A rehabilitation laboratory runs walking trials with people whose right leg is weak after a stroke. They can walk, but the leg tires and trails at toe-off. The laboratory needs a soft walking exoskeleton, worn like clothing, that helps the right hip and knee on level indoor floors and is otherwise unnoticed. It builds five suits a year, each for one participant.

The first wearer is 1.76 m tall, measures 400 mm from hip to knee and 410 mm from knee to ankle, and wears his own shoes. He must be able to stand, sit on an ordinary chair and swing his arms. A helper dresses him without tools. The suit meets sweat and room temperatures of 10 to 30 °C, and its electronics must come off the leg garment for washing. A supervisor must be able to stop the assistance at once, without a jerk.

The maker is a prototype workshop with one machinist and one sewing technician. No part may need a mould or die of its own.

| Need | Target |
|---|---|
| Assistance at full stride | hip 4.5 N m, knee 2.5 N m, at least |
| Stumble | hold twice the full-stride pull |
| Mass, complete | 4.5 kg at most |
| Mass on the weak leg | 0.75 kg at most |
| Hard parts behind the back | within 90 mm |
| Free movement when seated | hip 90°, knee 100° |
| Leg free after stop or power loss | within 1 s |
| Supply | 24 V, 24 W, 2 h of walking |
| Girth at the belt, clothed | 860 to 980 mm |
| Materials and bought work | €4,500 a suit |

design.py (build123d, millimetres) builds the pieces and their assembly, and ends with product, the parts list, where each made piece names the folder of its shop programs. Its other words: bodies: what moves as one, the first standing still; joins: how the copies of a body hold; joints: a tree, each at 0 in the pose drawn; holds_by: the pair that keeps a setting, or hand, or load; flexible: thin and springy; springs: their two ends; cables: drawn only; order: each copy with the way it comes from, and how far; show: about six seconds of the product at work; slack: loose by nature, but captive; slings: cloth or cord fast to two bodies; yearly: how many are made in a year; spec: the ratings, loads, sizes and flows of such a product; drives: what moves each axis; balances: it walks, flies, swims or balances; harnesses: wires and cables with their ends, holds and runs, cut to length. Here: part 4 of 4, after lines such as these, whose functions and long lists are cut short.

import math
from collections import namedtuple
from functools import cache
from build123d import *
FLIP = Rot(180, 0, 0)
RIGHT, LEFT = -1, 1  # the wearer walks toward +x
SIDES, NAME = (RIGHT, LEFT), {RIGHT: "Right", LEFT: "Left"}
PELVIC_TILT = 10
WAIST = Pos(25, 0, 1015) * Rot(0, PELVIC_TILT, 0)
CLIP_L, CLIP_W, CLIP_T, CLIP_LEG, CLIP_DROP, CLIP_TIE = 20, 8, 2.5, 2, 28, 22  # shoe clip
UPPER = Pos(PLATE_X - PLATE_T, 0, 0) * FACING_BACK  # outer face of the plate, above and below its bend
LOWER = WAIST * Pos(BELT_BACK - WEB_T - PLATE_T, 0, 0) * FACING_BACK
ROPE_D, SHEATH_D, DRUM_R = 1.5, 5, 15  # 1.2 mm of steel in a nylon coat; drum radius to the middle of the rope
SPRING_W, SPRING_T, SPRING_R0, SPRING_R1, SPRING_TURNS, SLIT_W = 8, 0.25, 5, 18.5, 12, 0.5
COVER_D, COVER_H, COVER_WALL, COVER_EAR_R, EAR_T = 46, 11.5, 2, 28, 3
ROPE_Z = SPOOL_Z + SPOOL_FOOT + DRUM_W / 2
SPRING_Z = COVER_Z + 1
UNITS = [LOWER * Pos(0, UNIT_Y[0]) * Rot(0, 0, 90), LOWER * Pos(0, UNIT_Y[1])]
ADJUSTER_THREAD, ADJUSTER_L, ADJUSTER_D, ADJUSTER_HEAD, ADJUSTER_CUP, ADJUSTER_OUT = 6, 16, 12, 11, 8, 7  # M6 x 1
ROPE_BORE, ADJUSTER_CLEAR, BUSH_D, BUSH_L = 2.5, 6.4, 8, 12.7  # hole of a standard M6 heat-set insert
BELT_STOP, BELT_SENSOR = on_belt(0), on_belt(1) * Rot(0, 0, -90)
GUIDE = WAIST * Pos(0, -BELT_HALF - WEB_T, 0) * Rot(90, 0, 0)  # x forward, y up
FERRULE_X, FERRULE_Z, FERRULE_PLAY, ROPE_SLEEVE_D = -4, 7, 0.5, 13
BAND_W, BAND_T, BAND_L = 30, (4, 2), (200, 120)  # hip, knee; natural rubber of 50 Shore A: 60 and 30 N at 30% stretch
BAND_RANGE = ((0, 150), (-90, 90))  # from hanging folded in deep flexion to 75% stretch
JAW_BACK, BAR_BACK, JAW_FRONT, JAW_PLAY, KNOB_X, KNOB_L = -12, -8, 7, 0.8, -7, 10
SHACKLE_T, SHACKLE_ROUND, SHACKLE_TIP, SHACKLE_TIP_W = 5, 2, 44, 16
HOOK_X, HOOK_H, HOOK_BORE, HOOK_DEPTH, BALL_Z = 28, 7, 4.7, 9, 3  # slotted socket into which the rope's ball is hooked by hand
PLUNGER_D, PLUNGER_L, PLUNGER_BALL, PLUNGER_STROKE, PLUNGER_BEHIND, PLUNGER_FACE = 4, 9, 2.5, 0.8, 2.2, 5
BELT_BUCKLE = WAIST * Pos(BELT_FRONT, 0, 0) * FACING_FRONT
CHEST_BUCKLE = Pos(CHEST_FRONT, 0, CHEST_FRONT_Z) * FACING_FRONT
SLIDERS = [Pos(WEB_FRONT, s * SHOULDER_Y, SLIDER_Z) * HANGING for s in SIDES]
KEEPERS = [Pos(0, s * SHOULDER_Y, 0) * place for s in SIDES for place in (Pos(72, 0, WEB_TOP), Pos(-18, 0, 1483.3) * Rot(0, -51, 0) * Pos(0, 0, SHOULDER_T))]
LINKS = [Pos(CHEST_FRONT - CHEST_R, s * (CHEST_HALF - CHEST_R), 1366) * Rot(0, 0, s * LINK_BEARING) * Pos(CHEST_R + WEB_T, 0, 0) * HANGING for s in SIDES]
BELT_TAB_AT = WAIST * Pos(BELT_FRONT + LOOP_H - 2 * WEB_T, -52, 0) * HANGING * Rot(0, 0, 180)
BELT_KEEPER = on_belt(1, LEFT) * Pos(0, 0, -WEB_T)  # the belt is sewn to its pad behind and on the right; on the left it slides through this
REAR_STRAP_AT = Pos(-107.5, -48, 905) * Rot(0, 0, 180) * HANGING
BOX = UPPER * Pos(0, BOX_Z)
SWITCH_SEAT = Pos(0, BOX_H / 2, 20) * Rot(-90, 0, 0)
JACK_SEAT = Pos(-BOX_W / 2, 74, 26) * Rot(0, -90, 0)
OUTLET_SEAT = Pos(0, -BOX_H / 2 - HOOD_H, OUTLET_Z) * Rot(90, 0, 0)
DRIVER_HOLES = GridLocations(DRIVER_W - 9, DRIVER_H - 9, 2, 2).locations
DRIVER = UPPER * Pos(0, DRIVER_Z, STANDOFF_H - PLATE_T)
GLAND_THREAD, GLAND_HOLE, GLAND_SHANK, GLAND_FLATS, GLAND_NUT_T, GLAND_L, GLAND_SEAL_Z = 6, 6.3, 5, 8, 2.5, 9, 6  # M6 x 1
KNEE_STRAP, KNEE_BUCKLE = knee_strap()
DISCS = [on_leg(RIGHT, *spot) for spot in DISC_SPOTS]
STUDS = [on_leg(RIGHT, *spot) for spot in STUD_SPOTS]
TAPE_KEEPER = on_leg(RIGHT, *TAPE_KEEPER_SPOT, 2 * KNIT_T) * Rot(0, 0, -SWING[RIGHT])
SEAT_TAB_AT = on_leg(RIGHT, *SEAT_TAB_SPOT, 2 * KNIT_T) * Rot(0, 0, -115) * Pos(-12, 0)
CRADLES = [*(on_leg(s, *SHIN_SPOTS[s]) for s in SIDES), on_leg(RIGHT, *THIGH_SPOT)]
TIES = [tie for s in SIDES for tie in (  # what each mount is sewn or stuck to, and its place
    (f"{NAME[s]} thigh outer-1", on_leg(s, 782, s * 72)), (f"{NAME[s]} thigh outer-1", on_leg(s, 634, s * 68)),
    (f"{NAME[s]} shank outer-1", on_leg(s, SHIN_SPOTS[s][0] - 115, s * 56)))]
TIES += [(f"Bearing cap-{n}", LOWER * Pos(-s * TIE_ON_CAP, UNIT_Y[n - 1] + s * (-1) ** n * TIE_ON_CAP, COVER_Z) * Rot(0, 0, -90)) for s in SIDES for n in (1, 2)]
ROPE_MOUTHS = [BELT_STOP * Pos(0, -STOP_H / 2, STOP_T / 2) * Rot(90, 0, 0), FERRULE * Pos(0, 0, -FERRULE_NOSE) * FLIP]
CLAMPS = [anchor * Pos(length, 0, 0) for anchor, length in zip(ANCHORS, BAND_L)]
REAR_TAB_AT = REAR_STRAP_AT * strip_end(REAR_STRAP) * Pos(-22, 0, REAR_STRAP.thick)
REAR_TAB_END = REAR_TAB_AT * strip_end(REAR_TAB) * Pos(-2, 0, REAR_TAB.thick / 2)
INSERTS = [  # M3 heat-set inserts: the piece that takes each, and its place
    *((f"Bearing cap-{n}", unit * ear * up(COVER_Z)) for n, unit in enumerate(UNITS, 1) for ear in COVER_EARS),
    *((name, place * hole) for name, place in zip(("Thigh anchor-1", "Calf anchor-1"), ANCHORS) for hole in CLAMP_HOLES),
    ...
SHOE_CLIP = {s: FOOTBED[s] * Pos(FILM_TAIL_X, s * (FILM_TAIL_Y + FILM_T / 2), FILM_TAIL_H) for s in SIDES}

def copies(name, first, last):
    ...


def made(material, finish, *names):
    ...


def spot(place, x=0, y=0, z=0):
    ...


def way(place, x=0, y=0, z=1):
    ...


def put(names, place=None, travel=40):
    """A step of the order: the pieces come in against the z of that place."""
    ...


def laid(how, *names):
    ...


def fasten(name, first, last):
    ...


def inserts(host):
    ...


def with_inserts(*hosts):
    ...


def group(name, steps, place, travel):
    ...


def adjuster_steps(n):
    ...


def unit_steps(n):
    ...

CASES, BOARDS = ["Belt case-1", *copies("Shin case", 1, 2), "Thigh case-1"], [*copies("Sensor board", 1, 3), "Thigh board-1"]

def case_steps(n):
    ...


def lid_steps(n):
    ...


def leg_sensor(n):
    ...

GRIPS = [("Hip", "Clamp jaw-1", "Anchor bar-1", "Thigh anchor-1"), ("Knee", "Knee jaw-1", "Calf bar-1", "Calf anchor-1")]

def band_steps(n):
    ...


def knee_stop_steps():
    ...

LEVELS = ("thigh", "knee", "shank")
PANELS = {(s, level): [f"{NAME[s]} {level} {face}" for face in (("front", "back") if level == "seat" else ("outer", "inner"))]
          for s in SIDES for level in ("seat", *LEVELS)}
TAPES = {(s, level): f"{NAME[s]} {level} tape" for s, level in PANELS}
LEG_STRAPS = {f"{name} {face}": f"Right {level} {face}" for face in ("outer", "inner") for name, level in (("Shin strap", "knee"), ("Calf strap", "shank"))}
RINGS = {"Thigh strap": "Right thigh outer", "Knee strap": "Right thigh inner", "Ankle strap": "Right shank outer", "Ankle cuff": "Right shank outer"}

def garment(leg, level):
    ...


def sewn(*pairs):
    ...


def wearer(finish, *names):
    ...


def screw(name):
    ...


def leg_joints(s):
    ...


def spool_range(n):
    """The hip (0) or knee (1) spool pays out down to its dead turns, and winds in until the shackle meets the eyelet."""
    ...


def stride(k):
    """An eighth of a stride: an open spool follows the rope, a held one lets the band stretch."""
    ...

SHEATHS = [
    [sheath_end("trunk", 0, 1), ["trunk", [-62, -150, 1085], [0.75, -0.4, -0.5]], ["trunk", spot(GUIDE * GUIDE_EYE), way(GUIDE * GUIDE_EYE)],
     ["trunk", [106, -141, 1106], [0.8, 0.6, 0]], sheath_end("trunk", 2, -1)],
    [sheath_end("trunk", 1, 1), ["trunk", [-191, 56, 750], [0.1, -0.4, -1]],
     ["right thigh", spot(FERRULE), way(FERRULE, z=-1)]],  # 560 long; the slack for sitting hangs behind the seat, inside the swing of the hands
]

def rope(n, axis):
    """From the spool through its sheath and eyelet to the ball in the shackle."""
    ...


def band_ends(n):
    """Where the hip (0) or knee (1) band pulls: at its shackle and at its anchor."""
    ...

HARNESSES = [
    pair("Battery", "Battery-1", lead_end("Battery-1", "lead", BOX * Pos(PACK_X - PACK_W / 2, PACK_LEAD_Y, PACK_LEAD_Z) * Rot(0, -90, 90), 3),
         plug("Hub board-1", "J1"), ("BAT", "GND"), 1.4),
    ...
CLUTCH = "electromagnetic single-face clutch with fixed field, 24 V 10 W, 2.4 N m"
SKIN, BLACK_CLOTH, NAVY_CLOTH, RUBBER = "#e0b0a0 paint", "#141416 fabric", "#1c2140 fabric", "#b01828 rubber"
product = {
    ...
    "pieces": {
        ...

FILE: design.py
        **made("stainless steel 304", "stainless steel", "Stop keeper", "Sheath ferrule"),
        **made("brass C360", "nickel", "Adjuster"),
        **made("PA12", "white plastic", "Bearing cap", "Hub box", "Hub lid", "Belt case", "Belt lid", "Clamp jaw", "Anchor bar", "Knee jaw", "Band wedge", "Thigh disc"),
        **made("PA12", "black plastic", "Spring cover", "Belt stop", "Knee stop", "Thigh anchor", "Calf anchor", "Calf bar", "Shin case",
               "Sensor cradle", "Right shoe clip", "Left shoe clip"),
        **{f"Thigh {part}": {"folder": f"shin_{part}", "material": "PA12", "finish": "#141416 plastic"} for part in ("case", "lid")},
        **made("PA12", "dark grey plastic", "Shin lid"),
        **made("PA12", "#8a4a2a plastic", "Sheath guide"),
        **made("FR4", "green", "Hub board", "Driver board", "Sensor board", "Thigh board"),
        "Clutch field": {"bought": CLUTCH, "material": "steel", "finish": "zinc steel"},
        "Clutch coil": {"bought": CLUTCH, "material": "copper", "finish": "copper", "grams": 50},
        "Clutch lining": {"bought": CLUTCH, "material": "bakelite", "finish": "brown plastic"},
        "Clutch armature": {"bought": CLUTCH, "material": "steel", "finish": "steel"},
        "Bearing inner": {"bought": "BEARING 688"},
        "Bearing outer": {"bought": "BEARING 688"},
        "Wave spring": {"bought": "wave spring washer 15.8 x 11.3 x 0.25, 45 N at 1.6 mm", "material": "spring steel", "finish": "steel", "flexible": True},
        "Gap shim": {"bought": "shim ring DIN 988 8 x 14 x 0.5", "material": "steel", "finish": "steel"},
        "Key": {"bought": "parallel key DIN 6885 A 2 x 2 x 10", "material": "steel", "finish": "steel"},
        "Rewind spring": {"bought": "spiral spring 8 x 0.25, 12 turns", "material": "stainless spring steel 301", "finish": "stainless steel", "flexible": True},
        "Rope winding": {"bought": "wire rope 1.2 mm 7 x 19, nylon-coated to 1.5, with swaged ball 4.5", "material": "stainless steel 316", "finish": "stainless steel"},
        "Rope nipple": {"bought": "swaged ball nipple 4.5 mm", "material": "stainless steel 304", "finish": "stainless steel"},
        "Rope eyelet": {"bought": "ceramic wire-guide eyelet 10 x 8, bore 3, trumpet mouth", "material": "ceramic", "finish": "black plastic", "grams": 3},
        "Knee eyelet": {"bought": "ceramic wire-guide eyelet 6 x 6, bore 2, trumpet mouth", "material": "ceramic", "finish": "black plastic", "grams": 1},
        "Sheath cap": {"bought": "crimp end cap 6 x 12 for 5 mm Bowden sheath", "material": "brass", "finish": "nickel"},
        "Ball plunger": {"bought": "ball spring plunger M4 x 9, stroke 0.8, 8.5 to 14 N", "material": "stainless steel 303", "finish": "stainless steel",
                         "threads": [{"male": True, "d": PLUNGER_D, "pitch": 0.7, "from": [0, 0, 0], "to": [0, 0, -PLUNGER_L]}]},
        "Belt buckle": {"bought": "side-release buckle 50 mm, adjustable at both ends", "material": "acetal (POM)", "finish": "black plastic", "grams": 30},
        "Chest buckle": {"bought": "side-release buckle 38 mm", "material": "acetal (POM)", "finish": "black plastic", "grams": 18},
        "Knee buckle": {"bought": "side-release buckle 25 mm", "material": "acetal (POM)", "finish": "black plastic", "grams": 8},
        "Strap slider": {"bought": "ladder lock 25 mm", "material": "acetal (POM)", "finish": "black plastic"},
        "Strap keeper": {"bought": "sew-on keeper for 25 mm webbing", "material": "acetal (POM)", "finish": "black plastic"},
        "Belt keeper": {"bought": "sew-on keeper for 50 mm webbing", "material": "acetal (POM)", "finish": "black plastic"},
        "Tape keeper": {"bought": "sew-on keeper for 20 mm tape", "material": "acetal (POM)", "finish": "dark grey plastic"},
        "Press stud": {"bought": "sew-on press stud 22 mm", "material": "acetal (POM)", "finish": "dark grey plastic"},
        "Battery": {"bought": "lithium-ion battery pack 6S 21.6 V 2.5 Ah, with protection, thermistor and leads", "finish": "black plastic", "grams": 330},
        "Stop switch": {"bought": "latching push switch 36 V 3 A, M10", "finish": "red plastic", "grams": 6,
                        "threads": [{"male": True, "d": 10, "pitch": 0.75, "from": [0, 0, 0], "to": [0, 0, -9]}]},
        "Switch nut": {"bought": "ISO4035 M10x0.75"},
        "Charge socket": {"bought": "JACK 5.5x2.1"},
        "Socket nut": {"bought": "ISO4035 M8x1"},
        "Grommet": {"bought": "cable grommet 10 x 4", "material": "rubber", "finish": "black rubber"},
        **{f"{NAME[s]} sole film": {"bought": f"force-sensing insole film, heel and toe, {NAME[s].lower()}", "material": "PET", "finish": "grey plastic",
                                    "flexible": True} for s in SIDES},
        "Insert": {"bought": "INSERT M3x5"},
        "Cable gland": {"bought": "miniature cable gland M6 x 1 with O-ring, clamps 2 to 3.2 mm", "material": "brass", "finish": "blackened steel", "grams": 3,
                        "threads": [{"male": True, "d": GLAND_THREAD, "pitch": 1, "from": [0, 0, 0], "to": [0, 0, -GLAND_SHANK]}]},
        "Gland nut": {"bought": "lock nut M6 x 1 for a miniature gland, 8 across flats", "material": "brass", "finish": "nickel",
                      "threads": [{"male": False, "d": GLAND_THREAD, "pitch": 1, "from": [0, 0, 0], "to": [0, 0, GLAND_NUT_T]}]},
        "Adjuster insert": {"bought": "brass heat-set insert, M6, 12.7 long, for a hole of 8", "material": "brass", "finish": "brass",
                            "threads": [{"male": False, "d": ADJUSTER_THREAD, "pitch": 1, "from": [0, 0, 0], "to": [0, 0, -BUSH_L]}]},
        "Tie mount": {"bought": "cable tie mount 12 x 8, to sew or stick on, with releasable tie", "material": "PA6", "finish": "black plastic"},
        "Clinch nut": {"bought": "CLINCH M4"},
        "Standoff": {"bought": "STANDOFF M3x25"},
        "Lock nut": {"bought": "ISO4035 M6"},
        "Washer": {"bought": "large washer ISO 7093 M4", "material": "steel", "finish": "blackened steel"},
        "Tee nut": {"bought": "round-base tee nut M4 x 4", "material": "steel", "finish": "zinc steel",
                    "threads": [{"male": False, "d": 4, "pitch": 0.7, "from": [0, 0, 4], "to": [0, 0, -1]}]},
        # Every machine screw is set with medium threadlocker
        "Strap screw": screw("ISO7380 M4x6"),
        "Unit screw": screw("ISO7380 M4x12"),
        "Mount screw": screw("ISO7380 M4x8"),
        "Field screw": screw("ISO4762 M3x6"),
        "Armature screw": screw("ISO7380 M3x5"),
        "Cap screw": screw("ISO4762 M3x10"),
        "Cover screw": screw("ISO4762 M3x8"),
        "Clamp screw": screw("ISO7380 M3x12"),
        "Hip jaw screw": screw("ISO7380 M3x20"),
        "Knee jaw screw": screw("ISO7380 M3x16"),
        "Set screw": screw("ISO4026 M3x3"),
        "Post screw": screw("ISO10642 M3x10"),
        "Thumb screw": {"bought": "nylon thumb screw M3 x 10", "material": "PA6", "finish": "black plastic",
                        "threads": [{"male": True, "d": 3, "pitch": 0.5, "from": [0, 0, 0], "to": [0, 0, -KNOB_L]}]},
        "Board screw": screw("ISO4762 M3x6"),
        "Lid screw": screw("ISO4762 M3x16"),
        "Sensor screw": {**screw("thread-forming screw for plastics 2.2 x 10"), "material": "stainless steel 304",
                         "threads": [{"male": True, "d": 2.2, "pitch": -1, "from": [0, 0, 0], "to": [0, 0, -10]}]},
        **wearer("#f4f2f0 paint", "trunk", "sole"),
        **wearer(SKIN, "hips", "head", *(f"{side} {part}" for side in ("right", "left") for part in ("arm", "thigh", "shank"))),
        **wearer("#4a3226 paint", "hair"),
        **wearer("#262845 paint", "shoe"),
    },
    "bodies": {
        "trunk": ["Back plate-1"],
        "right thigh": ["Wearer right thigh-1", "Right seat front-1", "Glide patch-1", *garment(RIGHT, "thigh"), "Navy thigh tape-1", "Thigh strap-1", "Knee strap-1",
                        "Knee buckle-1", *copies("Thigh disc", 1, 2), *copies("Backing disc", 1, 2), *copies("Tee nut", 13, 14), *copies("Washer", 13, 14),
                        *copies("Strap screw", 9, 10), *with_inserts("Thigh anchor-1"), "Stop stay-1", "Stop pad-1", "Knee stop-1", "Sheath ferrule-1", "Knee eyelet-1",
                        "Anchor bar-1", "Band wedge-2", *copies("Hip jaw screw", 3, 4), "Hip band-1", *copies("Tie mount", 1, 2), *leg_sensor(4)],
        "right shank": ["Wearer right shank-1", *garment(RIGHT, "knee"), *garment(RIGHT, "shank"), *(f"{name}-1" for name in LEG_STRAPS), "Ankle strap-1", "Ankle cuff-1",
                        *copies("Press stud", 1, 2), *with_inserts("Calf anchor-1"), "Calf bar-1", "Band wedge-4", *copies("Knee jaw screw", 3, 4), "Knee band-1",
                        *leg_sensor(2), "Tie mount-3"],
        "right foot": ["Wearer shoe-1", "Wearer sole-1", "Insole-1", "Right sole film-1", "Right shoe clip-1"],
        "left thigh": ["Wearer left thigh-1", *garment(LEFT, "thigh"), *garment(LEFT, "knee"), *copies("Tie mount", 4, 5)],
        "left shank": ["Wearer left shank-1", *garment(LEFT, "shank"), *leg_sensor(3), "Tie mount-6"],
        "left foot": ["Wearer shoe-2", "Wearer sole-2", "Insole-2", "Left sole film-1", "Left shoe clip-1"],
        **{f"{axis} spool": [*(f"{name}-{n}" for name in ("Spool shaft", "Key", "Spool", "Rope winding", "Spacer", "Gap shim", "Clutch armature")),
                             *copies("Armature screw", 3 * n - 2, 3 * n), *copies("Bearing inner", 2 * n - 1, 2 * n)] for n, axis in ((1, "hip"), (2, "knee"))},
        **{f"{axis.lower()} clamp": [f"Shackle-{n}", *with_inserts(upper), f"Band wedge-{2 * n - 1}", f"Rope nipple-{n}", f"Thumb screw-{n}", f"Ball plunger-{n}",
                                     *copies(f"{axis} jaw screw", 1, 2)] for n, (axis, upper, _, _) in enumerate(GRIPS, 1)},
    },
    # Panels, tapes and the calf sling are cut flat with seam allowances and laps, and are drawn to their seam lines
    # Waistband and leg straps are stitched on along part of their length; their ends are free, to be drawn tight
    "joins": [
        *sewn(*PANELS.values(), *((TAPES[key], PANELS[key][key[1] == "seat"]) for key in PANELS), *LEG_STRAPS.items(),
              *((a, b) for s in SIDES for above, below in (LEVELS[:2], LEVELS[1:]) for a, b in zip(garment(s, above), garment(s, below))),
              *((a, b) for s in SIDES for a in PANELS[s, "seat"] for b in PANELS[s, "thigh"]), *zip(PANELS[RIGHT, "seat"], PANELS[LEFT, "seat"]),
              ("Navy seat tape", "Right seat back"), ("Navy thigh tape", "Right thigh outer"), ("Navy seat tape", "Navy thigh tape"),
              *RINGS.items(), ("Knee buckle", "Knee strap"), ("Glide patch", "Right seat front"),
              *(("Waistband", on) for on in ("Right seat back", "Left seat back", "Navy seat tape")), ("Right seat tape", "Right thigh tape"),
              ("Thigh anchor", "Thigh strap"), ("Thigh anchor", "Knee strap"), ("Right thigh tape", "Thigh strap"),
              *(("Stop pad", on) for on in ("Knee stop", "Thigh strap", "Navy thigh tape", "Stop stay")), ("Stop stay", "Right thigh tape"),
              ("Calf anchor", "Calf strap outer"), ("Calf anchor", "Ankle strap"), *((f"Calf strap {face}", f"Shin strap {face}") for face in ("outer", "inner")),
              *((name, name.replace("outer", "inner")) for name in LEG_STRAPS if "outer" in name),
              ("Press stud-1", "Right shank outer"), ("Press stud-2", "Right shank outer"),
              *zip(copies("Sensor cradle", 1, 3), ("Right shank outer", "Left shank outer", "Right thigh outer")),
              ("Rear strap", "Right seat back"), ("Rear tab", "Rear strap"), ("Seat tab", "Right seat back"), ("Tape keeper", "Navy seat tape"),
              ("Belt keeper", "Belt pad"), ("Chest strap", "Chest buckle"), ("Belt", "Belt pad"), ("Lumbar pad", "Belt pad"),
              ("Belt tab", "Belt"), ("Belt case", "Belt"), ("Sheath guide", "Belt"),
              ("Plate pad-1", "Belt pad"), ("Plate pad-2", "Lumbar pad"), ("Pull tab", "Chest strap"), ("Back pad", "Chest strap"), ("Back pad", "Underarm strap"),
              *((f"Link strap-{n}", to) for n in (1, 2) for to in ("Chest strap", "Underarm strap")),
              *((f"Shoulder strap-{n}", to) for n in (1, 2) for to in (f"Shoulder web-{n}", f"Nut pad-{n}", *copies("Strap keeper", 2 * n - 1, 2 * n))),
              *((f"Shoulder web-{n}", f"Strap slider-{n}") for n in (1, 2)), *((f"Shoulder tail-{n}", "Underarm strap") for n in (1, 2))),
        ["Battery cushion-1", "Battery-1", "glue"], ["Nut pad-3", "Stop keeper-1", "glue"], ["Rope eyelet-1", "Belt stop-1", "glue"],
        ["Sheath ferrule-1", "Knee stop-1", "snap"], ["Knee eyelet-1", "Sheath ferrule-1", "glue"], ["Belt-1", "Belt buckle-1", "clamp"],
        *([case, cradle, "snap"] for case, cradle in zip(CASES[1:], copies("Sensor cradle", 1, 3))),
        *([f"Insert-{k}", host, "press"] for k, (host, _) in enumerate(INSERTS, 1)),
        *([f"Adjuster insert-{k}", host, "press"] for k, host in enumerate((*copies("Bearing cap", 1, 2), "Belt stop-1"), 1)),
        *([f"Tie mount-{k}", host, "glue" if "cap" in host else "sew"] for k, (host, _) in enumerate(TIES, 1)),
        *([name, "Back plate-1", "press"] for name in copies("Clinch nut", 1, 12) + copies("Standoff", 1, 4)),
        *(join for n in (1, 2) for join in (
            [f"Backing disc-{n}", f"Tee nut-{12 + n}", "glue"], [f"Rope winding-{n}", f"Spool-{n}", "linked"])),
        *([f"{axis} band-1", jaw, "clamp"] for axis, *jaws, _ in GRIPS for jaw in jaws),
        *(join for n, s in enumerate(SIDES, 1) for join in (
            [f"Insole-{n}", f"{NAME[s]} sole film-1", "glue"], [f"{NAME[s]} sole film-1", f"Wearer sole-{n}", "rests"],
            [f"{NAME[s]} shoe clip-1", f"{NAME[s]} sole film-1", "glue"], [f"{NAME[s]} shoe clip-1", f"Wearer shoe-{n}", "clamp"])),
    ],
    "joints": [
        *leg_joints(RIGHT), *leg_joints(LEFT),
        *({"name": f"{axis} spool", "type": "hinge", "on": "trunk", "moves": f"{axis} spool", "at": spot(unit, z=ROPE_Z), "axis": way(unit),
           "range": spool_range(n)} for n, (axis, unit) in enumerate(zip(("hip", "knee"), UNITS))),
        *({"name": f"{axis} band", "type": "slide", "on": body, "moves": f"{axis} clamp", "at": spot(clamp), "axis": way(clamp, 1, 0, 0), "range": list(travel),
           "slack": True, "holds_by": "load"}  # the shackle hangs between rope and band with no guide, and swings as well
          for axis, body, clamp, travel in zip(("hip", "knee"), ("right thigh", "right shank"), CLAMPS, BAND_RANGE)),
    ],
    # No ratio ties a spool to a joint: it follows the rope while its clutch is open, and stands while the band stretches.
    # From the lock the hip's path grows 80 mm and the knee's 53, of which cloth and flesh take a quarter. The bands then pull 60 and 33 N,
    # on arms of about 100 and 90 mm, and twice that at 75% stretch. At any charge a clutch holds 160 N at its drum, and 145 N when 25 K warm.
    # There is no motor: a clutch only holds its spool, and the wearer turns it and stretches the band; all is free without power
    "drives": [{"joint": f"{axis} spool", "by": [f"Clutch field-{n}", f"Clutch armature-{n}"], "rated": 2.4, "peak": 2.4, "speed": 2500, "brake": False}
               for n, axis in ((1, "hip"), (2, "knee"))],
    "springs": [
        *({"copy": f"{axis} band-1", "from": band_ends(n)[1], "to": band_ends(n)[0]} for n, axis in enumerate(("Hip", "Knee"))),
        *({"copy": f"Rewind spring-{n}", "from": ["trunk", spot(UNITS[n - 1], COVER_D / 2 - 1, 0, SPRING_Z + SPRING_W / 2)],
           "to": [f"{axis} spool", spot(UNITS[n - 1], 0, 0, SPRING_Z + SPRING_W / 2)]} for n, axis in ((1, "hip"), (2, "knee"))),
    ],
    # Rubber and knit fold when slack, but stretch instead of stopping the joint when taut
    "slings": [["Hip band-1", "right thigh", "hip clamp"], ["Knee band-1", "right shank", "knee clamp"],
               *([name, "trunk", f"{NAME[s].lower()} thigh"] for s in SIDES for name in garment(s, "seat")), ["Navy seat tape-1", "trunk", "right thigh"],
               *([name, f"{NAME[s].lower()} thigh", f"{NAME[s].lower()} shank"] for s in SIDES for name in garment(s, "knee"))],
    "harnesses": HARNESSES,

    "cables": [
        *({"d": SHEATH_D, "finish": "#303032 plastic", "through": sheath} for sheath in SHEATHS),
        rope(0, "hip"), rope(1, "knee"),
        # The steel ends at the shackle; from there to the anchor the tendon is the rubber band alone
        *({"d": thick, "finish": RUBBER, "through": [[*end, way(clamp, -1, 0, 0)] for end in band_ends(n)]}
          for n, (clamp, thick) in enumerate(zip(CLAMPS, BAND_T))),
        {"d": ROPE_SLEEVE_D, "finish": "#909498 fabric", "through": [  # loose braid round the knee rope, which bunches as the knee bends
            ["right thigh", spot(Location(ROPE_MOUTHS[1].position, CLAMPS[1].orientation), -ROPE_SLEEVE_D), way(CLAMPS[1], -1, 0, 0)],
            ["knee clamp", spot(CLAMPS[1], SHACKLE_TIP, 0, BALL_Z), way(CLAMPS[1], -1, 0, 0)]]},
        {"d": ROPE_D, "finish": "light grey plastic", "through": [  # a coated line, tied from a standoff to the rear tab
            ["trunk", spot(DRIVER * DRIVER_HOLES[3], z=-4), [-0.5, -0.8, -0.3]], ["trunk", [-146, -62, 1140], [-0.3, 0, -1]],
            ["trunk", [-234, -66, 885], [0, 0, -1]], ["trunk", spot(REAR_TAB_END), way(REAR_TAB_END, -1, 0, 0)]]},
    ],
    "order": [
        put([f"Wearer {name}-1" for name in ("trunk", "hips", "head", "hair", "right arm", "left arm", "right thigh", "left thigh", "right shank", "left shank")]
            + copies("Wearer shoe", 1, 2) + copies("Wearer sole", 1, 2)),
        *(put(f"Backing disc-{n}", DISCS[n - 1]) for n in (1, 2)), *fasten("Tee nut", 13, 14),
        *laid("opened", *(name for level in (*LEVELS, "seat") for s in SIDES for name in garment(s, level)), "Navy seat tape-1", "Navy thigh tape-1", "Glide patch-1"),
        put("Tape keeper-1", TAPE_KEEPER, 5), put("Seat tab-1", SEAT_TAB_AT, 5),
        *laid("wound", "Waistband-1", *(f"{name}-1" for name in (*LEG_STRAPS, *RINGS))), *laid("threaded", "Stop stay-1"), put("Knee buckle-1", KNEE_BUCKLE),
        put("Rear strap-1", REAR_STRAP_AT), put("Rear tab-1", REAR_TAB_AT),
        *(put(f"Thigh disc-{n}", DISCS[n - 1]) for n in (1, 2)), *fasten("Washer", 13, 14), *fasten("Strap screw", 9, 10),
        *(put(f"Press stud-{n}", STUDS[n - 1]) for n in (1, 2)),
        *knee_stop_steps(), *fasten("Tie mount", 1, 6),
        *(put(f"Sensor cradle-{n}", place, 15) for n, place in enumerate(CRADLES, 1)),
        *case_steps(4), *case_steps(2), *lid_steps(2), *lid_steps(4), *case_steps(3), *lid_steps(3),
        *laid("wound", "Belt pad-1", "Lumbar pad-1"), *(put(f"Plate pad-{n}", LOWER) for n in (1, 2)),
        put("Back pad-1", UPPER), *(put(f"Nut pad-{n}", UPPER) for n in (1, 2)), *fasten("Tee nut", 1, 12),
        *laid("wound", "Belt-1", "Chest strap-1", "Underarm strap-1", *copies("Shoulder strap", 1, 2), *copies("Shoulder web", 1, 2)),
        *group("back", [
            put("Back plate-1"), *fasten("Clinch nut", 1, 12), *fasten("Standoff", 1, 4),
            *unit_steps(1), *unit_steps(2), *fasten("Unit screw", 1, 8), *fasten("Tie mount", 7, 10),
            put("Driver board-1", DRIVER), *fasten("Board screw", 5, 8),
            *group("hub", [put("Hub box-1"), *inserts("Hub box-1"), put("Grommet-1", BOX * OUTLET_SEAT),
                           put("Stop switch-1", BOX * SWITCH_SEAT), put("Switch nut-1", BOX * SWITCH_SEAT * FLIP, 25),
                           put("Charge socket-1", BOX * JACK_SEAT), put("Socket nut-1", BOX * JACK_SEAT * FLIP, 20),
                           put("Hub board-1", BOX, 50), *fasten("Board screw", 1, 4)], BOX, 40),
            *fasten("Mount screw", 1, 4), put("Battery-1", BOX, 50), put("Battery cushion-1", BOX),
            put("Hub lid-1", BOX), *fasten("Lid screw", 1, 4)], LOWER * Rot(PELVIC_TILT / 2, 0, 0), 60),
        *fasten("Washer", 1, 12), *fasten("Strap screw", 1, 8), *fasten("Mount screw", 5, 8),
        *group("keeper", [put("Stop keeper-1"), put("Nut pad-3", BELT_STOP * FLIP)], WAIST, 70),
        *group("belt stop", [put("Belt stop-1"), put("Rope eyelet-1", ROPE_MOUTHS[0])], BELT_STOP, 40), *fasten("Clamp screw", 1, 6), *adjuster_steps(3),
        put("Sheath guide-1", GUIDE, 5), put("Belt keeper-1", BELT_KEEPER, 10), *case_steps(1), *lid_steps(1),
        put("Belt buckle-1", BELT_BUCKLE), put("Chest buckle-1", CHEST_BUCKLE), *(put(f"Link strap-{n}", LINKS[n - 1]) for n in (1, 2)),
        *(put(f"Strap slider-{n}", place) for n, place in enumerate(SLIDERS, 1)), *(put(f"Strap keeper-{n}", place, 15) for n, place in enumerate(KEEPERS, 1)),
        put("Belt tab-1", BELT_TAB_AT), *laid("threaded", "Pull tab-1", "Shoulder tail-1", "Shoulder tail-2"),
        *band_steps(1), *band_steps(2),
        *laid("threaded", "Right sole film-1", "Left sole film-1", "Insole-1", "Insole-2"), *(put(f"{NAME[s]} shoe clip-1", SHOE_CLIP[s], CLIP_DROP) for s in SIDES),
    ],
    "show": [*(stride(k) for k in range(7, 23)), {"move": dict.fromkeys(stride(0)["move"], 0), "seconds": 0.35}],
    "balances": True,  # it is the wearer who walks and balances
    "spec": {"grams": 3800,
             "volts": 24, "watts": 24, "run_hours": 2,
             "loads": [{"joint": f"{axis} spool", "newton_metres": 120 * DRUM_R / 1000} for axis in ("hip", "knee")]},
}
